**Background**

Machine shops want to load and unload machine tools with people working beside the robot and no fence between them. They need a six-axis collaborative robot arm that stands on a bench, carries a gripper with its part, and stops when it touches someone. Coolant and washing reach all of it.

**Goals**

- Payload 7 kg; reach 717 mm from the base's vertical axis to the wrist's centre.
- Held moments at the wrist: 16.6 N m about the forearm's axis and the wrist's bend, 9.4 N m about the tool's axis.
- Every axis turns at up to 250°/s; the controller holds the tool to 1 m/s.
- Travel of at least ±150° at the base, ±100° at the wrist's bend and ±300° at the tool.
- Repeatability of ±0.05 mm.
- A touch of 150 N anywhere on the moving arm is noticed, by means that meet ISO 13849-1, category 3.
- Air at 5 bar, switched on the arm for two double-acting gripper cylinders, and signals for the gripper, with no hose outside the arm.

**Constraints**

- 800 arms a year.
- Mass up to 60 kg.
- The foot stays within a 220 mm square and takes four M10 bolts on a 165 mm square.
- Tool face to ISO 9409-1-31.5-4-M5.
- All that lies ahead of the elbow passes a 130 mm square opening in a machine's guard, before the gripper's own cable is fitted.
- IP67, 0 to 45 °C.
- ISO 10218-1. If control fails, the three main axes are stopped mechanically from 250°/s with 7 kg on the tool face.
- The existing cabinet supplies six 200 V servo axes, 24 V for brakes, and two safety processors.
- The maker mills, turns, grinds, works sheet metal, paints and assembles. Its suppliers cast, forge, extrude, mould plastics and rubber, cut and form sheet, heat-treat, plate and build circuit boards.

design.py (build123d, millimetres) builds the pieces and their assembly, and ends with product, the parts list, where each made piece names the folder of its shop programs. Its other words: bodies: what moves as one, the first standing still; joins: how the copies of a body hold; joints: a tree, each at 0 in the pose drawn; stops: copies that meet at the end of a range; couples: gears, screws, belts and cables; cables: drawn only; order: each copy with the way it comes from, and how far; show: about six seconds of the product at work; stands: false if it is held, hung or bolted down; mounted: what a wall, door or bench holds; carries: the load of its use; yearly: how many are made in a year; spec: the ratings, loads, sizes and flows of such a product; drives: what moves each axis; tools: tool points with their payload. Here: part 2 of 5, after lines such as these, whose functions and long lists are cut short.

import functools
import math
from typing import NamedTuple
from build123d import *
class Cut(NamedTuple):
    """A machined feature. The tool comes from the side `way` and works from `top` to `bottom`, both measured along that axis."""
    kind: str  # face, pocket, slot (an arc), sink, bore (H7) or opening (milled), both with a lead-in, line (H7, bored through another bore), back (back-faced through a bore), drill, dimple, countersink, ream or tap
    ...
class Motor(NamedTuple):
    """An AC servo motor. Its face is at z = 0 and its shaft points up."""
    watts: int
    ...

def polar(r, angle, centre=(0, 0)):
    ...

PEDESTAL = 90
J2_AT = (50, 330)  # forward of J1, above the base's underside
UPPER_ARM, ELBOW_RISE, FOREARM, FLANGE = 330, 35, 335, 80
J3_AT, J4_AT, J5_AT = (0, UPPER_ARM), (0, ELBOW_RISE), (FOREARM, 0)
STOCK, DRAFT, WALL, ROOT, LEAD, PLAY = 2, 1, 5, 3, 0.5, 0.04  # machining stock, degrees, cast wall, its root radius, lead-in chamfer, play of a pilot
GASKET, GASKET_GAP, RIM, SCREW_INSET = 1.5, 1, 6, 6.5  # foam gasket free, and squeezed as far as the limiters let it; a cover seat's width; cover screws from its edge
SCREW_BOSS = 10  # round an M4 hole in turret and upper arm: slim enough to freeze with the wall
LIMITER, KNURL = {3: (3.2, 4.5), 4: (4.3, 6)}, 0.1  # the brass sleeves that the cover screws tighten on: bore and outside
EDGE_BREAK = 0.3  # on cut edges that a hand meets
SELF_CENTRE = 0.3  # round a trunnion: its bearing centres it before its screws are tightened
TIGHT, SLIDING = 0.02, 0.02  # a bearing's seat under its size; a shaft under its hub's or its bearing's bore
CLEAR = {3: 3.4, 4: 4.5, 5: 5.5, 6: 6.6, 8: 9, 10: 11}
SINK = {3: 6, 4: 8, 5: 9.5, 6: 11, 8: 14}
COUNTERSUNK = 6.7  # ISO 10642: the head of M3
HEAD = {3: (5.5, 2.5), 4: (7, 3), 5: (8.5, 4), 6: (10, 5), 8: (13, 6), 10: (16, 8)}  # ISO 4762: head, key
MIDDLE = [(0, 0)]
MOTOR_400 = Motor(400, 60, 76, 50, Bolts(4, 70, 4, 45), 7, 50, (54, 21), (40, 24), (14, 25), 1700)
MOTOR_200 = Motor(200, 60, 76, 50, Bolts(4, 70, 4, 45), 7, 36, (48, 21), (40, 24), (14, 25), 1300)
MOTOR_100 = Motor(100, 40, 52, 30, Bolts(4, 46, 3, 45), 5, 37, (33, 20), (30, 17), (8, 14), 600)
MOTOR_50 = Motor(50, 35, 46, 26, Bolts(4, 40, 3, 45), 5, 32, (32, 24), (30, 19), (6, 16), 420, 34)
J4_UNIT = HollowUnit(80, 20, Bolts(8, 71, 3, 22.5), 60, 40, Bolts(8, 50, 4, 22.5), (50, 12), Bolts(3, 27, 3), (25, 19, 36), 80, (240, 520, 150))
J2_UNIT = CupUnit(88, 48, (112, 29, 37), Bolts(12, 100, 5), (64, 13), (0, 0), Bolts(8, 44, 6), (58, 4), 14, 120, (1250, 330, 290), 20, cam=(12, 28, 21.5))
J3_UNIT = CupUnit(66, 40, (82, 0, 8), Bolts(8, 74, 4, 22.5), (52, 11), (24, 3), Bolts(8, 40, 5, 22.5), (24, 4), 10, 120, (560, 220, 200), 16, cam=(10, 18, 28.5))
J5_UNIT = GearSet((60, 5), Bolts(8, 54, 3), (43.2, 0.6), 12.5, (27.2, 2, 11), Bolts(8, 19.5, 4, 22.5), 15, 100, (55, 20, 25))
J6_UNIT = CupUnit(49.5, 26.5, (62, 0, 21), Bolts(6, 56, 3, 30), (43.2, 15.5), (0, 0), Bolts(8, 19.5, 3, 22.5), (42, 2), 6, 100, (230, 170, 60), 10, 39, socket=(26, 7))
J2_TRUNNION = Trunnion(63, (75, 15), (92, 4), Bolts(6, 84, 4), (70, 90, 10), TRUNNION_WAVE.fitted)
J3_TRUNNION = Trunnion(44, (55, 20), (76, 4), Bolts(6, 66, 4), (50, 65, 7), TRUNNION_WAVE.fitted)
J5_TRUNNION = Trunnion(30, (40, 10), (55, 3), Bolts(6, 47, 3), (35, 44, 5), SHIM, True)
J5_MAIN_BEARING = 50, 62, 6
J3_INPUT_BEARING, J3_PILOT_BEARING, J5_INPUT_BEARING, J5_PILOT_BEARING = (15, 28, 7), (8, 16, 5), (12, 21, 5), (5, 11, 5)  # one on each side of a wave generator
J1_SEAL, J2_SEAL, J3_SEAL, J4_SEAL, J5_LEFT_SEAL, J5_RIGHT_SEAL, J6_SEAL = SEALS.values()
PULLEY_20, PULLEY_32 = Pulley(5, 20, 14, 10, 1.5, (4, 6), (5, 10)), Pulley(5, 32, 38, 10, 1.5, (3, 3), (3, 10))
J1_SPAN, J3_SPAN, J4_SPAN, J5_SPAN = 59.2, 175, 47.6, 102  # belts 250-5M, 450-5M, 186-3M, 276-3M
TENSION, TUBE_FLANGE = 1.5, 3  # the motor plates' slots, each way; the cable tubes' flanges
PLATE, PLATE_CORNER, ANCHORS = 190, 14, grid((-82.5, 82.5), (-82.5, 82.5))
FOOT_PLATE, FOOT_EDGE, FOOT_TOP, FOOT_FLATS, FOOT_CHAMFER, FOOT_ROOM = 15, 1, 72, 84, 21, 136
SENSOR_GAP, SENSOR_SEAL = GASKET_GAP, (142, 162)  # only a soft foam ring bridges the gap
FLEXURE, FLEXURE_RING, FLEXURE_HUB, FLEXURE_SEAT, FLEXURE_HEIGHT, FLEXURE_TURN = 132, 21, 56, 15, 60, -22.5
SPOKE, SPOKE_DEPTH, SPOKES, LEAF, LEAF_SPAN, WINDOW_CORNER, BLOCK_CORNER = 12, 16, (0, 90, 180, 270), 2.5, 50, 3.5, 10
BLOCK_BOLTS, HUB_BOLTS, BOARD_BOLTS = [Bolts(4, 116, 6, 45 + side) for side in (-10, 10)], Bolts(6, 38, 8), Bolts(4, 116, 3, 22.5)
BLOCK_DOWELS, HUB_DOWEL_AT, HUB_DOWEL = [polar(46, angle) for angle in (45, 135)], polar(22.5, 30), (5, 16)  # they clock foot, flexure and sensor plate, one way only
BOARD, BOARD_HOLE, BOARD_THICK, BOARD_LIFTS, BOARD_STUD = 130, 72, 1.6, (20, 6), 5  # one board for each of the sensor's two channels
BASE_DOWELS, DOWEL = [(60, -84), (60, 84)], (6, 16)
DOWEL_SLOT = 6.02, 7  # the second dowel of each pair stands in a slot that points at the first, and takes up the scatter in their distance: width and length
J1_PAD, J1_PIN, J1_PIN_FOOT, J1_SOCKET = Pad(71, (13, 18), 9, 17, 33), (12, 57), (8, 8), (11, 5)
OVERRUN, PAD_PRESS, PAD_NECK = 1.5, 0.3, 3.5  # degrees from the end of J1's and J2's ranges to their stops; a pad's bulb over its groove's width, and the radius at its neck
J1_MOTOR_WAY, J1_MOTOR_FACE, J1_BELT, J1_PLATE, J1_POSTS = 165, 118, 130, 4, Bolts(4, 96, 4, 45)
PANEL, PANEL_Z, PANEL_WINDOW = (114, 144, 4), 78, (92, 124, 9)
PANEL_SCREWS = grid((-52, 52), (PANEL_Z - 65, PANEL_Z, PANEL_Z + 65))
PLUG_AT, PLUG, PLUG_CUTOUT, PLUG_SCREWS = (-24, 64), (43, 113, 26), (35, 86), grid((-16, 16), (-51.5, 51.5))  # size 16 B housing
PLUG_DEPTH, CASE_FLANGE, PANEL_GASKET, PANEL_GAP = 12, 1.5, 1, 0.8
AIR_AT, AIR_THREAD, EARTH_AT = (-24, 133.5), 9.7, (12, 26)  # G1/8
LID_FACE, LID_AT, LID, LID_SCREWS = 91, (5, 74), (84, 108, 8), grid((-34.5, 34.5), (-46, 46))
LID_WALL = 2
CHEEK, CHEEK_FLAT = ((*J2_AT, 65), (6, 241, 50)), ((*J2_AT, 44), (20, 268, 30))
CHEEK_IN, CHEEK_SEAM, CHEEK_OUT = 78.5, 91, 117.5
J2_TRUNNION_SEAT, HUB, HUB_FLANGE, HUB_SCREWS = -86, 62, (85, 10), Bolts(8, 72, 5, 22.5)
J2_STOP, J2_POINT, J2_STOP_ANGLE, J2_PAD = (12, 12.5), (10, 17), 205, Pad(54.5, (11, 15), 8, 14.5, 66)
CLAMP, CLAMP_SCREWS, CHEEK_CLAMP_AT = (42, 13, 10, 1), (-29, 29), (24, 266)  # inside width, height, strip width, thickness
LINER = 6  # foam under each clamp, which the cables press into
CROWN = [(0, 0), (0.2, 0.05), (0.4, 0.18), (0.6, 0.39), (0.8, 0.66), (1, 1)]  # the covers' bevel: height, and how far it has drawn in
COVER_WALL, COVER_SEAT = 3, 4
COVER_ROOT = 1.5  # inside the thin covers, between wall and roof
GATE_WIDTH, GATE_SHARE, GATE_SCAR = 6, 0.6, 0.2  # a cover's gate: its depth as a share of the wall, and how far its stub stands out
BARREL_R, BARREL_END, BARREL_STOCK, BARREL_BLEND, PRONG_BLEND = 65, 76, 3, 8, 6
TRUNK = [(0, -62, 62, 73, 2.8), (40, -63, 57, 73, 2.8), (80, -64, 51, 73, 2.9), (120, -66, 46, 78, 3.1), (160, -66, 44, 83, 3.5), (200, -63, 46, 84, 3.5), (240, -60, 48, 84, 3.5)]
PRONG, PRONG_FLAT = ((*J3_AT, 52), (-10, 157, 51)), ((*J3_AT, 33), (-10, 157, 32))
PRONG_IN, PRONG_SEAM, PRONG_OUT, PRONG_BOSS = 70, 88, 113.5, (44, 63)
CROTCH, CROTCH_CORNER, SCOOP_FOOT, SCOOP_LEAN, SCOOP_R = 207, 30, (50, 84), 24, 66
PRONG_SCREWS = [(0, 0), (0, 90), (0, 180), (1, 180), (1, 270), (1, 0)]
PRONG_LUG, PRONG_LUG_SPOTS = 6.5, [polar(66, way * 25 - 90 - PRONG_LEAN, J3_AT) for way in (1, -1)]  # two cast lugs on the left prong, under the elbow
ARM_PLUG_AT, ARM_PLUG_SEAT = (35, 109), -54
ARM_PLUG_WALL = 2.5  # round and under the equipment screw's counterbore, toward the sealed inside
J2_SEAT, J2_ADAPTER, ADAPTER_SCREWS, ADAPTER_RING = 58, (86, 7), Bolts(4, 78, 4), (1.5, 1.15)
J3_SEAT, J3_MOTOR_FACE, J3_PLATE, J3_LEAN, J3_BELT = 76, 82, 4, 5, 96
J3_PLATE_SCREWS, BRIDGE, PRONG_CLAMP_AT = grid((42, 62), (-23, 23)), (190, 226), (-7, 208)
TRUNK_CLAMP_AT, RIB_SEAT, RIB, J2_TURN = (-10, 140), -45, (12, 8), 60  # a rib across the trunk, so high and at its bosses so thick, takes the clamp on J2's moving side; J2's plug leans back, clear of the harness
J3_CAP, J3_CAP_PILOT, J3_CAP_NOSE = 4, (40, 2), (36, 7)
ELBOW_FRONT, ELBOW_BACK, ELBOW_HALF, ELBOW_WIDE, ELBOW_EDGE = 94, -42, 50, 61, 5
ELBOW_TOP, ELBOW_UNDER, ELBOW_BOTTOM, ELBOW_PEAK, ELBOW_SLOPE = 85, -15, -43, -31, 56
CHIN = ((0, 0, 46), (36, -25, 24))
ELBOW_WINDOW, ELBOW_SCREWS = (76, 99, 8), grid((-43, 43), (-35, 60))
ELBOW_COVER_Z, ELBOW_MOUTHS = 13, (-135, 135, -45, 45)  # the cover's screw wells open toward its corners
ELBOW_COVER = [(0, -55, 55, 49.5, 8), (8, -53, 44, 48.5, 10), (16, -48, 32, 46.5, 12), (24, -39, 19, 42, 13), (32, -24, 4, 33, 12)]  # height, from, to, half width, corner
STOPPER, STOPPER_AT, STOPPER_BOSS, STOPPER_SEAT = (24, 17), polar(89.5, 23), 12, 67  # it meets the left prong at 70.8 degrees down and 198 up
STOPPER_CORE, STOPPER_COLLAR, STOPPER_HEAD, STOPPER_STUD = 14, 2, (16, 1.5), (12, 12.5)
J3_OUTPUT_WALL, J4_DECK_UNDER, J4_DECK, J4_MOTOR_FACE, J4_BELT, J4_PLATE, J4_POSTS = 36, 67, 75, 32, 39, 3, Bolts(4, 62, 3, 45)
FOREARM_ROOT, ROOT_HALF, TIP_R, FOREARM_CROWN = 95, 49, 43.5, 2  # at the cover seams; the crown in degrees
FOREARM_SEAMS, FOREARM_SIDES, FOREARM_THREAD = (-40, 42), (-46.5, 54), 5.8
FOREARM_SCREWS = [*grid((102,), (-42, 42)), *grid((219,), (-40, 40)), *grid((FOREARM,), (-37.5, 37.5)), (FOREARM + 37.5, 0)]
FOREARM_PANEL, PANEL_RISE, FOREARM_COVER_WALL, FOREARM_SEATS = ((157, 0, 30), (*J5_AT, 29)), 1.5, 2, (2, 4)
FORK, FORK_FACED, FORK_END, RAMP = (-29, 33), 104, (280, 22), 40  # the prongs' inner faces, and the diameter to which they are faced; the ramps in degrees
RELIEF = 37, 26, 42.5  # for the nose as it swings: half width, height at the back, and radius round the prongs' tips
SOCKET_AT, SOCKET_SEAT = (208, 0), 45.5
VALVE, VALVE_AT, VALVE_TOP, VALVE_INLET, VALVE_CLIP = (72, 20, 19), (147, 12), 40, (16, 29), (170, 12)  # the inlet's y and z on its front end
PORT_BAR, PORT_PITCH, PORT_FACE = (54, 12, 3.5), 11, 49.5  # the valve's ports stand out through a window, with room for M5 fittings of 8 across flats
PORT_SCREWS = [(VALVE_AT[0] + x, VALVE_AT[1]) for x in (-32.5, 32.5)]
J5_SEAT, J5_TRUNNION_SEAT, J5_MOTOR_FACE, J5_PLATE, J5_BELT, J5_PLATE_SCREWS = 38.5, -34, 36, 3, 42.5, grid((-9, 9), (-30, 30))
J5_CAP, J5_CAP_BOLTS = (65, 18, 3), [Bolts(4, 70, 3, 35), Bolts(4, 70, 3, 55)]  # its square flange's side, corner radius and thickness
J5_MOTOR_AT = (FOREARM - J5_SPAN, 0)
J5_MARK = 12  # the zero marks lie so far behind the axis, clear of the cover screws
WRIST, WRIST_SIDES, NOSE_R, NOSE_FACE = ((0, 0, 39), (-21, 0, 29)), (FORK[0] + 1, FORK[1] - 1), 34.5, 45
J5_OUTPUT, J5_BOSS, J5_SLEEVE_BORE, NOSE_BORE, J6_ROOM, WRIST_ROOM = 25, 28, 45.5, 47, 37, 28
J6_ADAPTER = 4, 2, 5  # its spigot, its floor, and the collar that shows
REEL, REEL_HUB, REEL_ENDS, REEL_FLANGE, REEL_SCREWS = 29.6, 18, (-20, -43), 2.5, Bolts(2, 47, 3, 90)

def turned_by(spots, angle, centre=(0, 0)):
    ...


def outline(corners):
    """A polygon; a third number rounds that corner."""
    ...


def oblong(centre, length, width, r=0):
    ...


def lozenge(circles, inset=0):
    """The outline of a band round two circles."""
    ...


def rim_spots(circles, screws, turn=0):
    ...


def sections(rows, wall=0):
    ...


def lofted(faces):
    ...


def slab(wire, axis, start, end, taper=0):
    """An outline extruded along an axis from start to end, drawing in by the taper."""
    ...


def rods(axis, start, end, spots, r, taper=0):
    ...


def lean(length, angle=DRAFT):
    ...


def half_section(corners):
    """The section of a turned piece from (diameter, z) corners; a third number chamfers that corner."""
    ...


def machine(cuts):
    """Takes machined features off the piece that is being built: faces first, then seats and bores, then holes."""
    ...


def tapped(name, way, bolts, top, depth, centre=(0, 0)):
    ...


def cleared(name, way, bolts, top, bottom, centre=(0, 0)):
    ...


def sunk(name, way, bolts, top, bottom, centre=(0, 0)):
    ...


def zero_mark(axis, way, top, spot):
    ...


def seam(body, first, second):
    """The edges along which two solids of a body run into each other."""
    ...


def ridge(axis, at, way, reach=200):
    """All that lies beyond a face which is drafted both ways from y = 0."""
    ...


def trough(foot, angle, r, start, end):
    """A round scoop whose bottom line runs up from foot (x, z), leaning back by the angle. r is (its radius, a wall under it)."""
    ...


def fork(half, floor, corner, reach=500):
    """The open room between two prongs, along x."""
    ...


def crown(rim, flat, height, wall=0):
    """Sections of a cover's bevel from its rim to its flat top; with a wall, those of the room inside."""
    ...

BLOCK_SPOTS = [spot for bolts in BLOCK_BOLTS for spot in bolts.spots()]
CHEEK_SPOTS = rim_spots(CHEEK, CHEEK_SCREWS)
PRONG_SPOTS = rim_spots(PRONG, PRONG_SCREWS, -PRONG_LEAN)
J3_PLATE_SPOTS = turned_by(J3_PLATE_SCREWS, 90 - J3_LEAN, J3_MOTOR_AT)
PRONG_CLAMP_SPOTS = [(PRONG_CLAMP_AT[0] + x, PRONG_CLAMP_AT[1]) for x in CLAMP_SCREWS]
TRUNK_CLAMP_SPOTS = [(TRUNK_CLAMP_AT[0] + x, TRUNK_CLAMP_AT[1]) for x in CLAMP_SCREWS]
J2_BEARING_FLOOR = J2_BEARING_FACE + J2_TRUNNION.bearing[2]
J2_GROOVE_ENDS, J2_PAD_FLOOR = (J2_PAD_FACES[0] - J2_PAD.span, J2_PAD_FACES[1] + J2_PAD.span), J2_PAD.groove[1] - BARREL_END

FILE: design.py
ARM_CUTS = [
    Cut("face", "left cover seat", "+Y", [(-5, 244)], PRONG_SEAM + STOCK + 2, PRONG_SEAM, (118, 282)),
    Cut("sink", "left end of the barrel", "+Y", MIDDLE, BARREL_END + BARREL_STOCK + 1, BARREL_END, 2 * BARREL_R + 1),
    Cut("sink", "J2 reducer seat", "+Y", MIDDLE, BARREL_END, J2_SEAT, J2_UNIT.flange[0] + 2),
    Cut("bore", "J2 reducer pilot", "+Y", MIDDLE, J2_SEAT, J2_SEAT - 16, J2_UNIT.body),
    Cut("sink", "J3 reducer seat", "+Y", [J3_AT], PRONG_SEAM, J3_SEAT, J3_UNIT.flange[0] + 1),
    Cut("bore", "J3 reducer pilot", "+Y", [J3_AT], J3_SEAT, PRONG_BOSS[1] - 1, J3_UNIT.body),
    Cut("pocket", "J3 motor plate seat", "+Y", [(-10, 187)], PRONG_SEAM, J3_MOTOR_FACE, (74, 84, 9)),
    tapped("J2 reducer screws", "+Y", J2_UNIT.bolts, J2_SEAT, 16),
    tapped("J3 reducer screws", "+Y", J3_UNIT.bolts, J3_SEAT, 15, J3_AT),
    Cut("tap", "J3 motor plate screws", "+Y", J3_PLATE_SPOTS, J3_MOTOR_FACE, J3_MOTOR_FACE - 9.5, 4),
    Cut("tap", "left cover screws", "+Y", PRONG_SPOTS, PRONG_SEAM, PRONG_SEAM - 8.5, 4),
    Cut("face", "right cover seat", "-Y", [(-5, 244)], -PRONG_SEAM - STOCK - 2, -PRONG_SEAM, (118, 282)),
    Cut("sink", "right end of the barrel", "-Y", MIDDLE, -BARREL_END - BARREL_STOCK - 1, -BARREL_END, 2 * BARREL_R + 1),
    Cut("bore", "J2 bearing seat", "-Y", MIDDLE, -BARREL_END, J2_BEARING_FLOOR, J2_TRUNNION.bearing[1] - TIGHT),
    Cut("slot", "J2 stop groove", "-Y", MIDDLE, -BARREL_END, J2_PAD_FLOOR, (J2_PAD.r, J2_PAD.groove[0], *J2_GROOVE_ENDS)),
    Cut("sink", "J3 trunnion seat", "-Y", [J3_AT], -PRONG_SEAM, -J3_SEAT, J3_UNIT.flange[0] + 1),
    Cut("opening", "J3 trunnion bore", "-Y", [J3_AT], -J3_SEAT, -PRONG_BOSS[1] + 1, J3_TRUNNION.spigot[0] + SELF_CENTRE),
    Cut("pocket", "harness clamp seat", "-Y", [PRONG_CLAMP_AT], -PRONG_SEAM, -J3_MOTOR_FACE, (80, 22, 9)),
    Cut("pocket", "trunk clamp seat", "-Y", [TRUNK_CLAMP_AT], RIB_SEAT - STOCK - 1, RIB_SEAT, (2 * CLAMP_SCREWS[1] + 18, RIB[0] + 2, 6.5)),
    Cut("sink", "plug seat", "-Y", [ARM_PLUG_AT], -68, ARM_PLUG_SEAT, SINK[4]),
    tapped("J3 trunnion screws", "-Y", J3_TRUNNION.bolts, -J3_SEAT, 15, J3_AT),
    Cut("tap", "harness clamp", "-Y", PRONG_CLAMP_SPOTS, -J3_MOTOR_FACE, -J3_MOTOR_FACE + 9.5, 4),
    Cut("tap", "trunk clamp", "-Y", TRUNK_CLAMP_SPOTS, RIB_SEAT, RIB_SEAT + RIB[1] + 1, 4),
    Cut("tap", "right cover screws", "-Y", PRONG_SPOTS, -PRONG_SEAM, -PRONG_SEAM + 8.5, 4),
    Cut("tap", "equipment hole", "-Y", [ARM_PLUG_AT], ARM_PLUG_SEAT, ARM_PLUG_SEAT + 9.5, 4),
    zero_mark("J2", "+X", BARREL_R - 1.3, (-BARREL_END + 4, 0)),
    zero_mark("J3", "+Z", UPPER_ARM + PRONG[0][2], (0, -PRONG_IN - 4)),
]


@functools.cache
def arm_skin():
    with BuildPart() as skin:
        for way in (1, -1):
            add(rods("Y", 0, way * (BARREL_END + BARREL_STOCK), MIDDLE, BARREL_R, DRAFT))
        barrel, trunk = skin.solid(), lofted(sections(TRUNK))
        add(trunk)
        fillet(seam(skin, barrel, trunk), BARREL_BLEND)
        for way in (1, -1):
            prong = slab(lozenge(PRONG, -lean(PRONG_SEAM - 30)), "Y", way * 30, way * (PRONG_SEAM + STOCK), DRAFT)
            add(prong)
            fillet([edge for edge in seam(skin, prong, trunk) if edge.center().Z < TRUNK[-1][0] - 1], PRONG_BLEND)
    return skin.solid()


@functools.cache
def arm_gap(wall=0):
    """The fork, and the scoop below it that the forearm folds into."""
    with BuildPart() as gap:
        add(fork(PRONG_IN + wall, CROTCH - wall, CROTCH_CORNER + wall))
        add(trough(SCOOP_FOOT, SCOOP_LEAN, (SCOOP_R, wall), -30, 170))
        if not wall:
            for way in (1, -1):
                add(rods("Y", way * (PRONG_IN + 1), way * PRONG_BOSS[1], [J3_AT], PRONG_BOSS[0] + 4, 25), mode=Mode.SUBTRACT)
            add(rods("Y", PRONG_IN + 1, PRONG_BOSS[1], PRONG_LUG_SPOTS, PRONG_LUG, 15), mode=Mode.SUBTRACT)
    return gap.solid()


@functools.cache
def arm_room():  # the cored inside
    with BuildPart() as room:
        loft(sections(TRUNK, WALL))
        add(slab(oblong((0, 0), 200, 200), "Z", -1, 20), mode=Mode.SUBTRACT)
        add(rods("Y", J2_BEARING_FLOOR + WALL, J2_SEAT - 14, MIDDLE, BARREL_R - RIM))
        for way in (1, -1):
            add(slab(lozenge(PRONG, RIM), "Y", way * 25, way * (PRONG_SEAM + STOCK + 1)))
        add(arm_gap(WALL), mode=Mode.SUBTRACT)
        for way, seat in ((1, J2_SEAT - 14), (-1, J2_BEARING_FLOOR + WALL)):  # end rings and bosses
            add(rods("Y", seat, way * 90, MIDDLE, BARREL_R - 1), mode=Mode.SUBTRACT)
            add(rods("Y", way * 72, way * 100, PRONG_SPOTS, SCREW_BOSS / 2), mode=Mode.SUBTRACT)
            add(rods("Y", way * 72, way * (J3_SEAT + STOCK), [J3_AT], PRONG[0][2] - 2), mode=Mode.SUBTRACT)
        add(slab(oblong((-8, sum(BRIDGE) / 2), 110, BRIDGE[1] - BRIDGE[0]), "Y", 74, J3_MOTOR_FACE + STOCK), mode=Mode.SUBTRACT)
        add(rods("Y", -80, 0, MIDDLE, J2_TRUNNION.bearing[1] / 2 - 3))
        for centre, spots, seat in ((PRONG_CLAMP_AT, PRONG_CLAMP_SPOTS, -J3_MOTOR_FACE), (TRUNK_CLAMP_AT, TRUNK_CLAMP_SPOTS, RIB_SEAT)):  # the clamps' ribs, cast as thick as a rim
            add([slab(oblong(centre, 130, RIB[0]), "Y", seat - STOCK, seat - STOCK + RIM), *rods("Y", seat, seat + RIB[1], spots, SCREW_BOSS / 2)], mode=Mode.SUBTRACT)
        add(rods("Y", -70, ARM_PLUG_SEAT + 17, [ARM_PLUG_AT], SCREW_BOSS / 2), mode=Mode.SUBTRACT)
        add(rods("Y", -70, ARM_PLUG_SEAT + ARM_PLUG_WALL, [ARM_PLUG_AT], SINK[4] / 2 + ARM_PLUG_WALL), mode=Mode.SUBTRACT)
    return room.solids().sort_by(SortBy.VOLUME)[-1]


def make_upper_arm():
    with BuildPart() as arm:
        add(arm_skin())
        add(arm_gap(), mode=Mode.SUBTRACT)
        add(arm_room(), mode=Mode.SUBTRACT)
        machine(ARM_CUTS)
    return arm.part


# ---- Elbow housing: carried by J3, holds the J4 drive
J3_OUTPUT = J3_SEAT + J3_UNIT.flange[2] - J3_UNIT.length
J3_BEARING_FACE = -J3_SEAT + J3_TRUNNION.spigot[1]
J3_BEARING_FLOOR = J3_BEARING_FACE + J3_TRUNNION.bearing[2]
ELBOW_POSTS, J4_PLATE_SPOTS = J4_POSTS.spots(J4_AT)[:2], J4_POSTS.spots(J4_AT)[2:]
ELBOW_CUTS = [
    Cut("face", "right side", "-Y", [(7, -2)], -ELBOW_WIDE - STOCK - 2, -ELBOW_WIDE, (112, 102)),
    Cut("bore", "J3 bearing seat", "-Y", MIDDLE, -ELBOW_WIDE, J3_BEARING_FLOOR, J3_TRUNNION.bearing[1] - TIGHT),
    Cut("sink", "J3 screw seat", "-Y", MIDDLE, J3_OUTPUT_WALL - STOCK - 1, J3_OUTPUT_WALL, 51),
    Cut("face", "left side", "+Y", [(6, -2)], STOPPER_SEAT + 2 * STOCK + 1, ELBOW_WIDE, (110, 102)),
    Cut("sink", "stopper seat", "+Y", [STOPPER_AT], STOPPER_SEAT + STOCK + 1, STOPPER_SEAT, 2 * STOPPER_BOSS + 4),
    Cut("tap", "stopper", "+Y", [STOPPER_AT], STOPPER_SEAT, STOPPER_SEAT - STOPPER_STUD[1] - 2.5, STOPPER_STUD[0]),
    Cut("sink", "J3 output seat", "+Y", MIDDLE, ELBOW_WIDE, J3_OUTPUT, J3_UNIT.body + 4),
    Cut("bore", "J3 output pilot", "+Y", MIDDLE, J3_OUTPUT, J3_OUTPUT_WALL - 1, J3_UNIT.spigot[0]),
    cleared("J3 output screws", "+Y", J3_UNIT.output_bolts, J3_OUTPUT, J3_OUTPUT_WALL - 1),
    Cut("face", "front", "+X", [J4_AT], ELBOW_FRONT + STOCK + 2, ELBOW_FRONT, (2 * STOPPER_SEAT + 6, 104)),
    Cut("bore", "J4 seal seat", "+X", [J4_AT], ELBOW_FRONT, ELBOW_FRONT - J4_SEAL[2], J4_SEAL[1]),
    Cut("sink", "deck", "+X", [J4_AT], ELBOW_FRONT - J4_SEAL[2], J4_DECK, J4_UNIT.outside + 4),
    Cut("bore", "J4 reducer pilot", "+X", [J4_AT], J4_DECK, J4_DECK_UNDER - STOCK - 1, J4_UNIT.pilot),
    Cut("back", "screw seat behind the deck", "+X", [J4_AT], J4_DECK_UNDER, J4_DECK_UNDER - STOCK - 2, 69.5),
    cleared("J4 reducer screws", "+X", J4_UNIT.inner_bolts, J4_DECK, J4_DECK_UNDER - 1, J4_AT),
    tapped("motor standoffs", "+X", J4_POSTS, J4_DECK, J4_DECK - J4_DECK_UNDER + 1.5, J4_AT),
    Cut("face", "cover seat", "-X", [(0, ELBOW_COVER_Z)], ELBOW_BACK - 6, ELBOW_BACK, (2 * ELBOW_WIDE + 6, 120)),
    Cut("tap", "cover screws", "-X", ELBOW_SCREWS, ELBOW_BACK, ELBOW_BACK + 8.5, 4),
    zero_mark("J3", "+Z", CHIN[0][2] - 1, (0, -ELBOW_WIDE + 4)),
    zero_mark("J4", "+Z", ELBOW_TOP, (ELBOW_FRONT - 4, 0)),
]


@functools.cache
def elbow_skin():
    front, back = ELBOW_FRONT + STOCK + 1, ELBOW_BACK - STOCK - 1
    slope_foot = ELBOW_TOP - lean(ELBOW_PEAK - back, ELBOW_SLOPE)
    side = outline([(front, ELBOW_UNDER), (front, ELBOW_TOP), (ELBOW_PEAK, ELBOW_TOP), (back, slope_foot), (back, ELBOW_BOTTOM), (20, ELBOW_BOTTOM), (40, ELBOW_UNDER)])
    with BuildPart() as skin:
        for way in (1, -1):
            add(slab(side, "Y", 0, way * ELBOW_HALF, DRAFT))
        long_edges = [e for e in skin.edges() if abs(e.center().Y) > ELBOW_HALF - 0.1 and back + 2 < e.center().X < front - 2]
        fillet([e for e in long_edges if e.center().Z > 0 or e.center().X > 50], ELBOW_EDGE)
        for way in (1, -1):
            add(slab(lozenge(CHIN), "Y", 0, way * (ELBOW_WIDE + STOCK), DRAFT))
        add(rods("Y", ELBOW_HALF - 1, STOPPER_SEAT + STOCK, [STOPPER_AT], STOPPER_BOSS + 2, 2))
    return skin.solid()


@functools.cache
def elbow_room():  # the cored inside
    deck, back, half = J4_DECK_UNDER - STOCK, ELBOW_BACK + RIM, ELBOW_HALF - WALL
    under, top = ELBOW_UNDER + WALL, ELBOW_TOP - WALL
    with BuildPart() as room:
        add(slab(outline([(deck, under), (deck, top, 4), (ELBOW_PEAK + 3, top, 4), (back, 67, 4), (back, ELBOW_BOTTOM + WALL, 4), (54, ELBOW_BOTTOM + WALL, 14), (54, under)]), "Y", -half, half))
        add(slab(oblong((0, ELBOW_COVER_Z + 0.5), *ELBOW_WINDOW), "X", ELBOW_BACK - STOCK - 3, 0))
        add(rods("X", ELBOW_BACK - 6, ELBOW_BACK + 15, ELBOW_SCREWS, 6), mode=Mode.SUBTRACT)
        add(rods("Y", J3_OUTPUT_WALL - STOCK, half + 1, MIDDLE, J3_UNIT.body / 2 + 2 + WALL), mode=Mode.SUBTRACT)
        add(rods("Y", -ELBOW_WIDE - STOCK - 1, 0, MIDDLE, J3_TRUNNION.bearing[1] / 2 - 3))
    return room.solid()


def make_elbow_housing():
    with BuildPart() as elbow:
        add(elbow_skin())
        add(elbow_room(), mode=Mode.SUBTRACT)
        machine(ELBOW_CUTS)
    return elbow.part


# ---- Forearm: open on both sides under its covers, forked at the wrist
J5_PLATE_SPOTS = turned_by(J5_PLATE_SCREWS, 0, J5_MOTOR_AT)
FOREARM_MIDDLE = [((FOREARM_ROOT + FOREARM + TIP_R) / 2, 0)]
RIGHT_SEAM, LEFT_SEAM = FOREARM_SEAMS
J5_CAP_SCREWS = [spot for bolts in J5_CAP_BOLTS for spot in bolts.spots()]
J5_CAP_SPOTS = turned_by(J5_CAP_SCREWS, 0, J5_AT)
FOREARM_CUTS = [
    Cut("face", "left cover seat", "+Y", FOREARM_MIDDLE, LEFT_SEAM + STOCK + 2, LEFT_SEAM, (296, 104)),
    Cut("pocket", "J5 cap seat", "+Y", [J5_AT], LEFT_SEAM, J5_SEAT, (J5_CAP[0] + 1, J5_CAP[0] + 1, J5_CAP[1] + 0.5)),
    Cut("bore", "J5 sleeve bore", "+Y", [J5_AT], J5_SEAT, FORK[1] - STOCK - 1, J5_LEFT_SEAL[0]),
    Cut("sink", "middle of the right prong", "+Y", [J5_AT], FORK[0] + STOCK + 1, FORK[0], J5_LEFT_SEAL[0] - 1),
    Cut("line", "J5 trunnion bore", "+Y", [J5_AT], FORK[0], J5_TRUNNION_SEAT - STOCK - 1, J5_TRUNNION.spigot[0]),
    Cut("back", "left prong", "+Y", [J5_AT], FORK[1], FORK[1] - STOCK - 2, FORK_FACED),
    Cut("back", "right prong", "+Y", [J5_AT], FORK[0] + STOCK + 2, FORK[0], FORK_FACED),
    Cut("pocket", "J5 motor plate seat", "+Y", [J5_MOTOR_AT], LEFT_SEAM, J5_MOTOR_FACE, (50, 71, 8.5)),
    Cut("pocket", "valve seat", "+Y", [(VALVE_AT[0], VALVE_TOP - 10)], LEFT_SEAM, 0, (VALVE[0] + 14, 20, 6.5)),
    Cut("tap", "J5 cap screws", "+Y", J5_CAP_SPOTS, J5_SEAT, FORK[1] - 1, 3),
    Cut("tap", "J5 motor plate screws", "+Y", J5_PLATE_SPOTS, J5_MOTOR_FACE, J5_MOTOR_FACE - 9.5, 3),
    Cut("tap", "left cover screws", "+Y", FOREARM_SCREWS, LEFT_SEAM, LEFT_SEAM - FOREARM_THREAD, 3),
    Cut("face", "right cover seat", "-Y", FOREARM_MIDDLE, RIGHT_SEAM - STOCK - 2, RIGHT_SEAM, (296, 104)),
    Cut("sink", "J5 trunnion seat", "-Y", [J5_AT], RIGHT_SEAM, J5_TRUNNION_SEAT, J5_TRUNNION.flange[0] + 6),
    tapped("J5 trunnion screws", "-Y", J5_TRUNNION.bolts, J5_TRUNNION_SEAT, 6, J5_AT),
    Cut("tap", "right cover screws", "-Y", FOREARM_SCREWS, RIGHT_SEAM, RIGHT_SEAM + FOREARM_THREAD, 3),
    Cut("face", "root", "-X", MIDDLE, FOREARM_ROOT - STOCK - 3, FOREARM_ROOT, (90, 104)),
    Cut("bore", "J4 reducer pilot", "-X", MIDDLE, FOREARM_ROOT, FOREARM_ROOT + 11, J4_UNIT.neck[0]),
    tapped("J4 reducer screws", "-X", J4_UNIT.bolts, FOREARM_ROOT, 10.5),
    Cut("sink", "tool socket seat", "+Z", [SOCKET_AT], ROOT_HALF + 2, SOCKET_SEAT, 26),
    Cut("tap", "tool socket", "+Z", [SOCKET_AT], SOCKET_SEAT, SOCKET_SEAT - 11, 16),
    Cut("sink", "valve screw seats", "+Z", PORT_SCREWS, ROOT_HALF + 2, VALVE_TOP + 6, SINK[3]),
    Cut("drill", "valve screws", "+Z", PORT_SCREWS, VALVE_TOP + 6, VALVE_TOP - 1, CLEAR[3]),
    Cut("pocket", "port window", "+Z", [VALVE_AT], ROOT_HALF + 2, VALVE_TOP - 1, (PORT_BAR[0] + 1, PORT_BAR[1] + 1, PORT_BAR[2] + 0.5)),
    zero_mark("J4", "+Z", ROOT_HALF + 1.3, (FOREARM_ROOT + 4, 0)),
    zero_mark("J5", "+Z", math.sqrt(RELIEF[2] ** 2 - J5_MARK**2), (FOREARM - J5_MARK, FORK[0] - 4)),
]


def tongue(inset=0, root=FOREARM_ROOT):
    """The forearm's side outline."""
    narrowing = math.degrees(math.atan2(ROOT_HALF - TIP_R, FOREARM - FOREARM_ROOT))
    upper, tip, lower = (polar(TIP_R - inset, angle, J5_AT) for angle in (90 - narrowing, 0, narrowing - 90))
    half = upper[1] + lean(upper[0] - root, narrowing)
    return Wire([Edge.make_line((root, half), (root, -half)), Edge.make_line((root, -half), lower), Edge.make_three_point_arc(lower, tip, upper), Edge.make_line(upper, (root, half))])


@functools.cache
def forearm_skin():
    with BuildPart() as skin:
        for seam in FOREARM_SEAMS:
            add(slab(tongue(-lean(LEFT_SEAM, FOREARM_CROWN), FOREARM_ROOT - STOCK - 1.5), "Y", 0, seam + math.copysign(STOCK, seam), FOREARM_CROWN))
    return skin.solid()


@functools.cache
def forearm_gap(wall=0):
    """The wrist's fork as it is cast, with ramps and reliefs for the nose over all of J5's range. With a wall, it is reckoned from the finished faces."""
    (end, bend), (wide, high, tip), top = FORK_END, RELIEF, ROOT_HALF + 10
    end, bend, wide, grow = end - wall, bend - lean(wall, RAMP / 2), wide + 0.75 * wall, wall or -STOCK
    ramp = end - lean(top - bend, RAMP)
    with BuildPart() as gap:
        add(slab(oblong((FOREARM - 20, 0), 170, 4 * top), "Y", -wide, wide))
        add([*rods("Y", -50, 50, [J5_AT], tip - wall), slab(oblong((FOREARM - 60, 0), 120, 2 * (high - wall)), "Y", -50, 50)], mode=Mode.SUBTRACT)
        add(slab(oblong((FOREARM - 20, 0), 170, 4 * top), "Y", FORK[0] - grow, FORK[1] + grow))
        add(slab(outline([(FOREARM + 60, -top), (FOREARM + 60, top), (ramp, top), (end, bend, 15), (end, -bend, 15), (ramp, -top)]), "Y", -50, 50), mode=Mode.INTERSECT)
    return gap.solid()


@functools.cache
def forearm_room():  # the cored inside
    with BuildPart() as room:
        add(slab(tongue(RIM - 1, FOREARM_ROOT + 9), "Y", RIGHT_SEAM - STOCK - 1, LEFT_SEAM + STOCK + 1))
        add(rods("Y", -50, 50, FOREARM_SCREWS, 4.8), mode=Mode.SUBTRACT)
        add(forearm_gap(4), mode=Mode.SUBTRACT)
        add(rods("Y", 30, J5_SEAT + STOCK, [J5_AT], TIP_R - 3), mode=Mode.SUBTRACT)
        add(rods("Y", -30, J5_TRUNNION_SEAT - STOCK, [J5_AT], J5_TRUNNION.flange[0] / 2 + 2), mode=Mode.SUBTRACT)
        for way in (1, -1):
            add(slab(oblong((J5_MOTOR_AT[0], way * 40), 32, 30, 4), "Y", J5_MOTOR_FACE - 8, J5_MOTOR_FACE + STOCK), mode=Mode.SUBTRACT)
        add(slab(oblong((VALVE_AT[0], VALVE_TOP + 8), VALVE[0] + 4, 20), "Y", 1, 24), mode=Mode.SUBTRACT)
        add(rods("Z", SOCKET_SEAT - 7, 50, [SOCKET_AT], 13), mode=Mode.SUBTRACT)
    return room.solids().sort_by(SortBy.VOLUME)[-1]


def make_forearm():
    with BuildPart() as forearm:
        add(forearm_skin())
        add(forearm_gap(), mode=Mode.SUBTRACT)
        add(forearm_room(), mode=Mode.SUBTRACT)
        machine(FOREARM_CUTS)
    return forearm.part


# ---- Wrist body: holds the J6 motor
WRIST_RIGHT, WRIST_LEFT = WRIST_SIDES
J5_BEARING_FACE, J5_MAIN_FACE = J5_TRUNNION_SEAT + J5_TRUNNION.spigot[1], WRIST_LEFT - J5_LEFT_SEAL[2]
J5_MAIN_FLOOR, J5_PILOT_FLOOR = J5_MAIN_FACE - J5_MAIN_BEARING[2], J5_OUTPUT + J5_UNIT.boss[1] - J5_PILOT_BEARING[2]
WRIST_CUTS = [
    Cut("face", "right side", "-Y", MIDDLE, -NOSE_R - 1, WRIST_RIGHT, (104, 82)),
    Cut("bore", "right seal seat", "-Y", MIDDLE, WRIST_RIGHT, J5_BEARING_FACE, J5_RIGHT_SEAL[1]),
    Cut("bore", "right bearing seat", "-Y", MIDDLE, J5_BEARING_FACE, J5_BEARING_FACE + J5_TRUNNION.bearing[2], J5_TRUNNION.bearing[1] - TIGHT),
    Cut("face", "left side", "+Y", MIDDLE, NOSE_R + 1, WRIST_LEFT, (104, 82)),
    Cut("bore", "left seal seat", "+Y", MIDDLE, WRIST_LEFT, J5_MAIN_FACE, J5_LEFT_SEAL[1]),
    Cut("sink", "flexspline seat", "+Y", MIDDLE, J5_MAIN_FACE, J5_OUTPUT, J5_BOSS + 4),
    Cut("bore", "left bearing seat", "+Y", MIDDLE, J5_MAIN_FACE, J5_MAIN_FLOOR, J5_MAIN_BEARING[1] - TIGHT, J5_BOSS),
    Cut("sink", "relief for the inner ring", "+Y", MIDDLE, J5_MAIN_FLOOR, J5_MAIN_FLOOR - 0.5, J5_MAIN_BEARING[1] - 4, J5_BOSS),
    Cut("bore", "pilot bearing seat", "+Y", MIDDLE, J5_OUTPUT, J5_PILOT_FLOOR, J5_PILOT_BEARING[1] - TIGHT / 2),
    Cut("sink", "relief for the shaft", "+Y", MIDDLE, J5_PILOT_FLOOR, J5_PILOT_FLOOR - 1, J5_PILOT_BEARING[1] - 2),
    tapped("flexspline screws", "+Y", J5_UNIT.output_bolts, J5_OUTPUT, 9),
    Cut("face", "nose", "+X", MIDDLE, NOSE_FACE + STOCK + 2, NOSE_FACE, (2 * NOSE_R + 2, 2 * NOSE_R + 2)),
    Cut("bore", "J6 adapter pilot", "+X", MIDDLE, NOSE_FACE, NOSE_FACE - J6_ADAPTER[0] - MOTOR_50.flange - 0.5, NOSE_BORE),
    tapped("J6 reducer screws", "+X", J6_UNIT.bolts, NOSE_FACE, 8.5),
    zero_mark("J5", "+Z", math.sqrt(WRIST[0][2] ** 2 - J5_MARK**2) - 0.4, (-J5_MARK, WRIST_RIGHT + 7)),
]


@functools.cache
def wrist_skin():
    with BuildPart() as skin:
        for side in WRIST_SIDES:
            add(slab(lozenge(WRIST), "Y", 0, side + math.copysign(STOCK, side), DRAFT))
        add(rods("X", 3, NOSE_FACE + 6, MIDDLE, NOSE_R))
        add(ridge("X", NOSE_FACE + STOCK + lean(NOSE_R), 1), mode=Mode.SUBTRACT)
        add(rods("Y", WRIST_RIGHT - STOCK, WRIST_LEFT + STOCK, MIDDLE, FLANGE), mode=Mode.INTERSECT)
    return skin.solid()


@functools.cache
def wrist_room():  # the cored inside
    with BuildPart() as room:
        add(slab(lozenge(WRIST, WALL), "Y", -WRIST_ROOM / 2, WRIST_ROOM / 2))
        add(rods("X", -38, 26, MIDDLE, J6_ROOM / 2))
        add(slab(oblong((0, 0), J6_ROOM + 1, J6_ROOM + 1, 8), "X", 26, NOSE_FACE - 7))
        add(rods("X", NOSE_FACE - 7, NOSE_FACE + 4, MIDDLE, NOSE_BORE / 2 - STOCK))
        add(rods("Y", WRIST_RIGHT - 6, 0, MIDDLE, J5_TRUNNION.bearing[1] / 2 - STOCK))
    return room.solid()


def make_wrist_body():
    with BuildPart() as wrist:
        add(wrist_skin())
        add(wrist_room(), mode=Mode.SUBTRACT)
        machine(WRIST_CUTS)
    return wrist.part


# ---- Moulded covers. Each stands on its rim at z = 0; its *_form() gives the outside, the room inside, the screw wells and the gate.
class Gate(NamedTuple):
    spot: tuple
    way: float
    wall: float

    def place(self):
        return Pos(*self.spot) * Rot(0, 0, self.way)

    def shape(self, reach):
        """From the middle of the wall to `reach` outside the rim."""
        return self.place() * slab(oblong(((reach - self.wall / 2) / 2, 0), reach + self.wall / 2, GATE_WIDTH), "Z", 0, GATE_SHARE * self.wall, DRAFT)

def moulding(outside, inside, spots, m, seat, height, gate, mouths=()):
    """Mouths are the angles at which the screws' wells open sideways, where they would leave a feather edge."""
    well, hole = SINK[m] / 2 + 0.2, (LIMITER[m][1] - KNURL) / 2
    with BuildPart() as room:
        add(inside)
        add(rods("Z", height, -1, spots, well + 1.8 + lean(height), DRAFT), mode=Mode.SUBTRACT)
    well_shape = Solid.revolve(half_section([(0, 0), (2 * hole, 0), (2 * hole, seat), (2 * well, seat), (2 * well + 2 * lean(height), height + 1), (0, height + 1)]), 360, Axis.Z)
    wells = [Pos(*spot) * well_shape for spot in spots]
    for k, angle in enumerate(mouths):
        flank = well + lean(height)
        wells[k] += Pos(*spots[k]) * Rot(0, 0, angle) * slab(outline([(-well, seat), (well, seat), (flank, height + 1), (-flank, height + 1)]), "X", 0, 2 * well)
    return outside, room.solids().sort_by(SortBy.VOLUME)[-1], wells, gate


def moulded(form):
    outside, room, wells, gate = form
    add([outside, gate.shape(GATE_SCAR)])
    add([room, *wells], mode=Mode.SUBTRACT)


@functools.cache
def shoulder_cover_form():
    height = CHEEK_OUT - CHEEK_SEAM - GASKET_GAP
    return moulding(*(lofted(crown(CHEEK, CHEEK_FLAT, height, wall)) for wall in (0, COVER_WALL)), CHEEK_SPOTS, 4, COVER_SEAT, height, Gate(polar(CHEEK[0][2], 0, J2_AT), 0, COVER_WALL))


def make_shoulder_cover():
    with BuildPart() as cover:
        moulded(shoulder_cover_form())
    return cover.part


def upright(circles):
    """The prong's circles about J3, with their centre line upright: one cover then fits both sides."""
    (x, z, r), (low_x, low_z, low_r) = circles
    return (0, 0, r), (0, -math.hypot(x - low_x, z - low_z), low_r)


ARM_COVER_SPOTS = rim_spots(upright(PRONG), PRONG_SCREWS)


@functools.cache
def arm_cover_form():
    height = PRONG_OUT - PRONG_SEAM - GASKET_GAP
    return moulding(*(lofted(crown(upright(PRONG), upright(PRONG_FLAT), height, wall)) for wall in (0, COVER_WALL)), ARM_COVER_SPOTS, 4, COVER_SEAT, height,
                    Gate((PRONG[0][2], -UPPER_ARM / 20), 0, COVER_WALL))


def make_arm_cover():
    with BuildPart() as cover:
        moulded(arm_cover_form())
    return cover.part


ELBOW_COVER_SPOTS = [(y, z - ELBOW_COVER_Z) for y, z in ELBOW_SCREWS]


@functools.cache
def elbow_cover_form():
    height = ELBOW_COVER[-1][0]

    def shell(wall):
        return lofted([Pos(0, 0, z - wall * z / height) * Face(oblong((0, (low + high) / 2), 2 * (half - inset), high - low - 2 * inset, corner - inset))
                       for z, low, high, half, corner in ELBOW_COVER for inset in [wall * (1 - 0.5 * z / height)]])
    return moulding(shell(0), shell(COVER_WALL), ELBOW_COVER_SPOTS, 4, COVER_WALL, height, Gate((0, ELBOW_COVER[0][1]), -90, COVER_WALL), ELBOW_MOUTHS)


def make_elbow_cover():
    with BuildPart() as cover:
        moulded(elbow_cover_form())
    return cover.part


@functools.cache
def forearm_cover_form(side):
    height = abs(FOREARM_SIDES[side] - FOREARM_SEAMS[side]) - GASKET_GAP
    land = height - PANEL_RISE

    def shell(wall):
        with BuildPart() as body:
            loft([Pos(0, 0, (land - wall) * rise) * Face(tongue(wall + 0.6 * (land - wall) * drawn, FOREARM_ROOT + wall + 0.25 * land * rise)) for rise, drawn in CROWN])
            if wall:
                fillet(body.faces().sort_by(Axis.Z)[-1].edges(), COVER_ROOT)
            add(slab(lozenge(FOREARM_PANEL, 0.6 * wall), "Z", land - wall, height - wall, 65))
        return body.solid()
    return moulding(shell(0), shell(FOREARM_COVER_WALL), FOREARM_SCREWS, 3, FOREARM_SEATS[side], height, Gate((FOREARM_ROOT, 0), 180, FOREARM_COVER_WALL))


def make_right_forearm_cover():
    with BuildPart() as cover:
        moulded(forearm_cover_form(0))
    return cover.part


def make_left_forearm_cover():
    with BuildPart() as cover:
        moulded(forearm_cover_form(1))
    return cover.part


@functools.cache
def battery_lid_form():
    length, width, height = LID
    outside, inside = (slab(oblong((0, 0), length - 2 * wall, width - 2 * wall, 8 - wall), "Z", 0, height - wall, 8) for wall in (0, LID_WALL))
    with BuildPart() as room:
        add(inside)
        fillet(room.faces().sort_by(Axis.Z)[-1].edges(), COVER_ROOT)
    return moulding(outside, room.solid(), LID_SCREWS, 4, COVER_WALL, height, Gate((length / 2, 0), 0, LID_WALL))


def make_battery_lid():
    with BuildPart() as lid:
        moulded(battery_lid_form())
    return lid.part


# ---- Gaskets and liners, cut from soft closed-cell foam; under the steel connector plate, from rubber
def gasket_shape(outer, inner, spots, m, limiters=True):
    hole = LIMITER[m][1] + 0.3 if limiters else CLEAR[m]
    with BuildSketch() as window:
        add(Face(inner))
        with Locations(*spots):
            Circle(HEAD[m][0] / 2 + 2.3, mode=Mode.SUBTRACT)
    with BuildSketch() as shape:
        add(Face(outer))
        add(window.sketch, mode=Mode.SUBTRACT)
        with Locations(*spots):
            Circle(hole / 2, mode=Mode.SUBTRACT)
    return shape.face()


def sheet(shape, thickness):
    with BuildPart() as piece:
        extrude(shape, thickness, dir=(0, 0, 1))
    return piece.part


def make_shoulder_gasket():
    return sheet(gasket_shape(lozenge(CHEEK, 0.6), lozenge(CHEEK, RIM), CHEEK_SPOTS, 4), GASKET)


def make_arm_gasket():
    return sheet(gasket_shape(lozenge(upright(PRONG), 0.6), lozenge(upright(PRONG), RIM), ARM_COVER_SPOTS, 4), GASKET)


def make_elbow_gasket():
    _, low, high, half, corner = ELBOW_COVER[0]
    return sheet(gasket_shape(oblong((0, 0), 2 * half - 1, high - low - 1, corner), oblong((0, 0), 2 * half - 11, high - low - 10, 2), ELBOW_COVER_SPOTS, 4), GASKET)


def make_forearm_gasket():
    return sheet(gasket_shape(tongue(0.2, FOREARM_ROOT + 0.2), tongue(RIM - 1, FOREARM_ROOT + 8), FOREARM_SCREWS, 3), GASKET)


def make_battery_gasket():
    return sheet(gasket_shape(oblong((0, 0), LID[0] - 1, LID[1] - 1, 7), oblong((0, 0), LID[0] - 12, LID[1] - 12, 2), LID_SCREWS, 4), GASKET)


PANEL_SPOTS = [(y, z - PANEL_Z) for y, z in PANEL_SCREWS]


def make_connector_gasket():
    return sheet(gasket_shape(oblong((0, 0), *PANEL[:2], 5), oblong((0, 0), PANEL_WINDOW[0] + 4, PANEL_WINDOW[1] + 4, 2), PANEL_SPOTS, 4, limiters=False), PANEL_GASKET)


def make_sensor_seal():
    with BuildPart() as seal:
        with BuildSketch():
            Circle(SENSOR_SEAL[1] / 2)
            Circle(SENSOR_SEAL[0] / 2, mode=Mode.SUBTRACT)
        extrude(amount=GASKET)
    return seal.part


def make_clamp_liner():
    with BuildPart() as liner:
        with BuildSketch():
            RectangleRounded(CLAMP[0] - 2 * CLAMP[3], CLAMP[2], 1)
        extrude(amount=LINER)
    return liner.part


# ---- Laser-cut plates
PLUG_SPOT = (PLUG_AT[0], PLUG_AT[1] - PANEL_Z)
PANEL_CUTS = [
    Cut("tap", "plug screws", "+Z", turned_by(PLUG_SCREWS, 0, PLUG_SPOT), PANEL[2], -1, 4),
    Cut("tap", "earth screw", "+Z", [(EARTH_AT[0], EARTH_AT[1] - PANEL_Z)], PANEL[2], -1, 5),
    Cut("tap", "air inlet", "+Z", [(AIR_AT[0], AIR_AT[1] - PANEL_Z)], PANEL[2], -1, AIR_THREAD),
]


def connector_plate_shape():
    with BuildSketch() as shape:
        RectangleRounded(*PANEL[:2], 5)
        with Locations(PLUG_SPOT):
            RectangleRounded(*PLUG_CUTOUT, 2, mode=Mode.SUBTRACT)
        with Locations(*PANEL_SPOTS):
            Circle(CLEAR[4] / 2, mode=Mode.SUBTRACT)
    return shape.face()


def make_connector_plate():
    with BuildPart() as plate:
        extrude(connector_plate_shape(), PANEL[2])
        machine(PANEL_CUTS)
    return plate.part


class MotorPlate(NamedTuple):
    """The motor's axis is at the origin, and +x points to the driven pulley."""
    motor: Motor
    thickness: float
    half_outline: list
    slots: list
    m: int
    tube: tuple = None  # where the cable tube passes, and the width of the slot that lets the plate off the harness

    def shape(self):
        with BuildSketch() as shape:
            add(Face(outline([(x, -y, 4) for x, y in self.half_outline] + [(x, y, 4) for x, y in self.half_outline[::-1]])))
            Circle(self.motor.pilot / 2 + 0.2, mode=Mode.SUBTRACT)
            with Locations(*self.slots):
                SlotCenterToCenter(2 * TENSION, CLEAR[self.m], mode=Mode.SUBTRACT)
            if self.tube:
                with Locations((1.5 * self.tube[0], 0)):
                    SlotCenterToCenter(self.tube[0], self.tube[1], mode=Mode.SUBTRACT)
        return shape.face()

    def cuts(self):
        return [tapped("motor screws", "+Z", self.motor.bolts, self.thickness, self.thickness + 1)]


J1_MOTOR_PLATE = MotorPlate(MOTOR_400, J1_PLATE, [(-31, 31), (8, 31), (17, 41), (102, 41)], J1_POSTS.spots((J1_SPAN, 0)), J1_POSTS.m, (J1_SPAN, 32))
J3_MOTOR_PLATE = MotorPlate(MOTOR_200, J3_PLATE, [(-29, 29), (69, 29)], J3_PLATE_SCREWS, 4)
J4_MOTOR_PLATE = MotorPlate(MOTOR_100, J4_PLATE, [(-21, 21), (8, 21), (17, 28), (75, 28)], J4_POSTS.spots((J4_SPAN, 0)), J4_POSTS.m, (J4_SPAN, 22))
J5_MOTOR_PLATE = MotorPlate(MOTOR_100, J5_PLATE, [(-21, 21), (-15, 35), (15, 35), (21, 21)], J5_PLATE_SCREWS, 3)


def motor_plate(plate):
    with BuildPart() as piece:
        extrude(plate.shape(), plate.thickness, dir=(0, 0, 1))
        machine(plate.cuts())
    return piece.part


def make_j1_motor_plate():
    return motor_plate(J1_MOTOR_PLATE)


def make_j3_motor_plate():
    return motor_plate(J3_MOTOR_PLATE)


def make_j4_motor_plate():
    return motor_plate(J4_MOTOR_PLATE)


def make_j5_motor_plate():
    return motor_plate(J5_MOTOR_PLATE)


CLAMP_END = CLAMP_SCREWS[1] + 6


def make_harness_clamp():
    width, height, strip, t = CLAMP
    a, r = width / 2, t  # inside bend radius
    half = [(CLAMP_END, 0), (CLAMP_END, t), (a + t, t, r), (a + t, height + t, r + t)]
    inner = [(a, height, r), (a, 0, r + t)]
    with BuildPart() as clamp:
        add(slab(outline([*half, *[(-x, *rest) for x, *rest in half[::-1] + inner[::-1]], *inner]), "Y", -strip / 2, strip / 2))
        with Locations(*[(x, 0, t) for x in CLAMP_SCREWS]):
            Hole(CLEAR[4] / 2, t)
    return clamp.part


PLATE_THICK = PEDESTAL - FOOT_TOP - SENSOR_GAP
HUB_RECESS = FLEXURE_SEAT + FLEXURE_HEIGHT - FOOT_TOP - SENSOR_GAP
SENSOR_PLATE_CUTS = [
    Cut("bore", "hub pilot", "-Z", MIDDLE, 0, HUB_RECESS, FLEXURE_HUB),
    sunk("hub screw seats", "+Z", HUB_BOLTS, PLATE_THICK, PLATE_THICK - 9),
    cleared("hub screws", "+Z", HUB_BOLTS, PLATE_THICK - 9, 0),
    Cut("tap", "base bolts", "+Z", ANCHORS, PLATE_THICK, -1, 10),
    Cut("ream", "dowels", "+Z", BASE_DOWELS, PLATE_THICK, PLATE_THICK - DOWEL[1] / 2, DOWEL[0]),
    Cut("ream", "hub dowel", "-Z", [HUB_DOWEL_AT], HUB_RECESS, HUB_RECESS + HUB_DOWEL[1] / 2 + 1, HUB_DOWEL[0]),
]


def make_sensor_plate():
    with BuildPart() as plate:
        with BuildSketch():
            RectangleRounded(PLATE, PLATE, PLATE_CORNER)
        extrude(amount=PLATE_THICK)
        chamfer(plate.edges().filter_by(Plane.XY), EDGE_BREAK)
        machine(SENSOR_PLATE_CUTS)
    return plate.part


def make_sensor_board():
    with BuildPart() as board:
        with BuildSketch():
            Circle(BOARD / 2)
            Circle(BOARD_HOLE / 2, mode=Mode.SUBTRACT)
            with Locations(*BOARD_BOLTS.spots()):
                Circle(1.6, mode=Mode.SUBTRACT)
        extrude(amount=BOARD_THICK)
    return board.part


# ---- Turned pieces: a half section of (diameter, z, chamfer) corners, then holes
class Turned(NamedTuple):
    section: list
    cuts: list = ()


def turned(piece):
    with BuildPart() as part:
        revolve(half_section(piece.section))
        machine(piece.cuts)
    return part.part


FLEXURE_R, SPOKE_UNDER = FLEXURE / 2 - 0.1, FLEXURE_RING - SPOKE_DEPTH
FLEXURE_BLANK = Turned(  # its spokes lie along x and y
    [(0, 0), (2 * FLEXURE_R, 0, 1), (2 * FLEXURE_R, FLEXURE_RING, 0.3), (FLEXURE_HUB - PLAY, FLEXURE_RING), (FLEXURE_HUB - PLAY, FLEXURE_HEIGHT, LEAD), (0, FLEXURE_HEIGHT)],
    [Cut("drill", "block screws", "+Z", BLOCK_SPOTS, FLEXURE_RING, -1, CLEAR[BLOCK_BOLTS[0].m]), Cut("ream", "block dowel", "+Z", BLOCK_DOWELS[:1], FLEXURE_RING, -1, DOWEL[0]),
     Cut("pocket", "dowel slot", "-Z", BLOCK_DOWELS[1:], 0, DOWEL[1] / 2 + 1, (*DOWEL_SLOT[::-1], DOWEL_SLOT[0] / 2)),
     Cut("tap", "hub screws", "+Z", turned_by(HUB_BOLTS.spots(), -FLEXURE_TURN), FLEXURE_HEIGHT, FLEXURE_HEIGHT - 17, HUB_BOLTS.m),
     Cut("ream", "hub dowel", "+Z", turned_by([HUB_DOWEL_AT], -FLEXURE_TURN), FLEXURE_HEIGHT, FLEXURE_HEIGHT - HUB_DOWEL[1] / 2, HUB_DOWEL[0]),
     Cut("tap", "board standoffs", "+Z", turned_by(BOARD_BOLTS.spots(), -FLEXURE_TURN), FLEXURE_RING, FLEXURE_RING - 7, BOARD_BOLTS.m),
     *[Cut("face", "channel under the spokes", "-Z", MIDDLE, 0, SPOKE_UNDER, size) for size in ((FLEXURE + 2, LEAF_SPAN), (LEAF_SPAN, FLEXURE + 2))]])


def flexure_window(corner=WINDOW_CORNER):
    """One of the four windows: it runs along two spokes and round the block between them."""
    with BuildSketch() as window:
        Circle(FLEXURE_R - LEAF)
        Circle(FLEXURE_HUB / 2 + 1, mode=Mode.SUBTRACT)
        with Locations((SPOKE / 2, SPOKE / 2)):
            Rectangle(FLEXURE, FLEXURE, align=Align.MIN, mode=Mode.INTERSECT)
        with Locations((LEAF_SPAN / 2, LEAF_SPAN / 2)):
            RectangleRounded(FLEXURE, FLEXURE, BLOCK_CORNER, align=Align.MIN, mode=Mode.SUBTRACT)
        fillet([v for v in window.vertices() if min(v.X, v.Y) < SPOKE or math.hypot(v.X, v.Y) > FLEXURE_R - 2 * LEAF], corner)
    return window.face()


def make_sensor_flexure():
    with BuildPart() as flexure:
        add(turned(FLEXURE_BLANK))
        extrude([Rot(0, 0, angle) * flexure_window() for angle in SPOKES], FLEXURE_RING + 1, dir=(0, 0, 1), mode=Mode.SUBTRACT)
    return flexure.part


J1_STOP_PIN = Turned(
    [(0, 0), (J1_PIN_FOOT[0], 0, 1), J1_PIN_FOOT, (J1_PIN[0], J1_PIN_FOOT[1], 1), (*J1_PIN, LEAD), (0, J1_PIN[1])])


def make_j1_stop_pin():
    return turned(J1_STOP_PIN)


def pad_shape(pad):
    """The outline of a stop pad."""
    with BuildSketch() as shape:
        Circle(pad.r + pad.width / 2)
        Circle(pad.r - pad.width / 2, mode=Mode.SUBTRACT)
        Polygon((0, 0), (2 * pad.r, 0), polar(2 * pad.r, pad.span), align=None, mode=Mode.INTERSECT)
        with Locations(polar(pad.r, pad.span)):
            Circle((pad.groove[0] + PAD_PRESS) / 2)
        fillet([v for v in shape.vertices() if v.Y > 1 and abs(abs(math.hypot(v.X, v.Y) - pad.r) - pad.width / 2) < 0.001], PAD_NECK)
    return shape.face()


def make_j1_stop_pad():
    return sheet(pad_shape(J1_PAD), J1_PAD.height)


def make_j2_stop_pad():
    return sheet(pad_shape(J2_PAD), J2_PAD.height)


J2_BACK = J2_SEAT - J2_UNIT.flange[1]
HUB_SEAT = CHEEK_OUT - HUB_FLANGE[1]
HUB_NOSE, HUB_SPIGOT, HUB_SINK = J2_BACK + J2_UNIT.length - HUB_SEAT, 3, -6
SHOULDER_HUB = Turned(
    [(0, HUB_NOSE - HUB_SPIGOT), (J2_UNIT.hole - PLAY, HUB_NOSE - HUB_SPIGOT, LEAD), (J2_UNIT.hole - PLAY, HUB_NOSE), (HUB - PLAY, HUB_NOSE, 1), (HUB - PLAY, 0), (HUB_FLANGE[0], 0, LEAD),
     (HUB_FLANGE[0], HUB_FLANGE[1], LEAD), (0, HUB_FLANGE[1])],
    [sunk("output screw seats", "+Z", J2_UNIT.output_bolts, HUB_FLANGE[1], HUB_SINK), cleared("output screws", "+Z", J2_UNIT.output_bolts, HUB_SINK, HUB_NOSE - 1),
     sunk("cheek screw seats", "+Z", HUB_SCREWS, HUB_FLANGE[1], 4.5), cleared("cheek screws", "+Z", HUB_SCREWS, 4.5, -1)])


def make_shoulder_hub():
    return turned(SHOULDER_HUB)


def trunnion(t):
    """Its journal slides into the bearing, whose outer ring is pressed into the link."""
    (spigot, length), (flange, thick), (seat, _, width) = t.spigot, t.flange, t.bearing
    shoulder, end = t.washer - length, -length - width
    return Turned([(t.bore, thick, 1), (t.bore, end, LEAD), (seat - SLIDING, end, LEAD), (seat - SLIDING, shoulder), (spigot - PLAY, shoulder, LEAD), (spigot - PLAY, 0), (flange, 0, 0.3), (flange, thick, 0.3)],
                  [cleared("flange screws", "+Z", t.bolts, thick, -1), *[Cut("countersink", "flange screws", "+Z", t.bolts.spots(), thick, thick - COUNTERSUNK / 2, COUNTERSUNK)] * t.countersunk])


def make_j2_trunnion():
    return turned(trunnion(J2_TRUNNION))


def make_j3_trunnion():
    return turned(trunnion(J3_TRUNNION))


REEL_CUTS = [tapped("reel screws", "+Z", REEL_SCREWS, J5_TRUNNION.flange[1], J5_TRUNNION.flange[1] + 1)]


def make_j5_trunnion():
    with BuildPart() as axle:
        add(turned(trunnion(J5_TRUNNION)))
        machine(REEL_CUTS)
    return axle.part


J2_MOTOR_ADAPTER = Turned(
    [(MOTOR_400.pilot, 0, LEAD), (J2_ADAPTER[0], 0, LEAD), (J2_ADAPTER[0], J2_ADAPTER[1], LEAD), (J2_UNIT.back[0] - PLAY, J2_ADAPTER[1]), (J2_UNIT.back[0] - PLAY, J2_ADAPTER[1] + 3, LEAD),
     (MOTOR_400.pilot, J2_ADAPTER[1] + 3, LEAD)],
    [tapped("motor screws", "-Z", MOTOR_400.bolts, 0, J2_ADAPTER[1] + 1), cleared("reducer screws", "-Z", ADAPTER_SCREWS, 0, J2_ADAPTER[1] + 1)])


def make_j2_motor_adapter():
    return turned(J2_MOTOR_ADAPTER)


J3_CAP_LIP = J3_INPUT_BEARING[2] - J3_CAP_PILOT[1]
J3_BEARING_CAP = Turned(
    [(J3_INPUT_BEARING[1], -J3_CAP_PILOT[1], LEAD), (J3_CAP_PILOT[0] - PLAY, -J3_CAP_PILOT[1], LEAD), (J3_CAP_PILOT[0] - PLAY, 0), (J3_UNIT.flange[0], 0, LEAD), (J3_UNIT.flange[0], J3_CAP, LEAD),
     (J3_CAP_NOSE[0], J3_CAP), (J3_CAP_NOSE[0], J3_CAP_NOSE[1], LEAD), (J3_UNIT.back[0], J3_CAP_NOSE[1], 0.3), (J3_UNIT.back[0], J3_CAP_LIP), (J3_INPUT_BEARING[1], J3_CAP_LIP)],
    [cleared("reducer screws", "+Z", J3_UNIT.bolts, J3_CAP, -1)])


def make_j3_bearing_cap():
    return turned(J3_BEARING_CAP)


# z is the upper arm's y. The end screw clamps pilot bearing, wave generator and main bearing against the collar; the pulley stops on the collar's other side.
J3_BACK = J3_SEAT + J3_UNIT.flange[2]
J3_INPUT_FACE, J3_PILOT_FACE = J3_BACK - J3_CAP_PILOT[1], J3_OUTPUT + J3_UNIT.output[1] - J3_PILOT_BEARING[2]
J3_SHAFT_ENDS, J3_SHAFT_STEP, COLLAR = (J3_PILOT_FACE + 0.5, J3_BELT + PULLEY_20.width + PULLEY_20.rim), J3_PILOT_FACE + J3_PILOT_BEARING[2] + 3, 18
J3_FLAT = J3_SHAFT_STEP - 2.2, J3_INPUT_FACE + 0.2
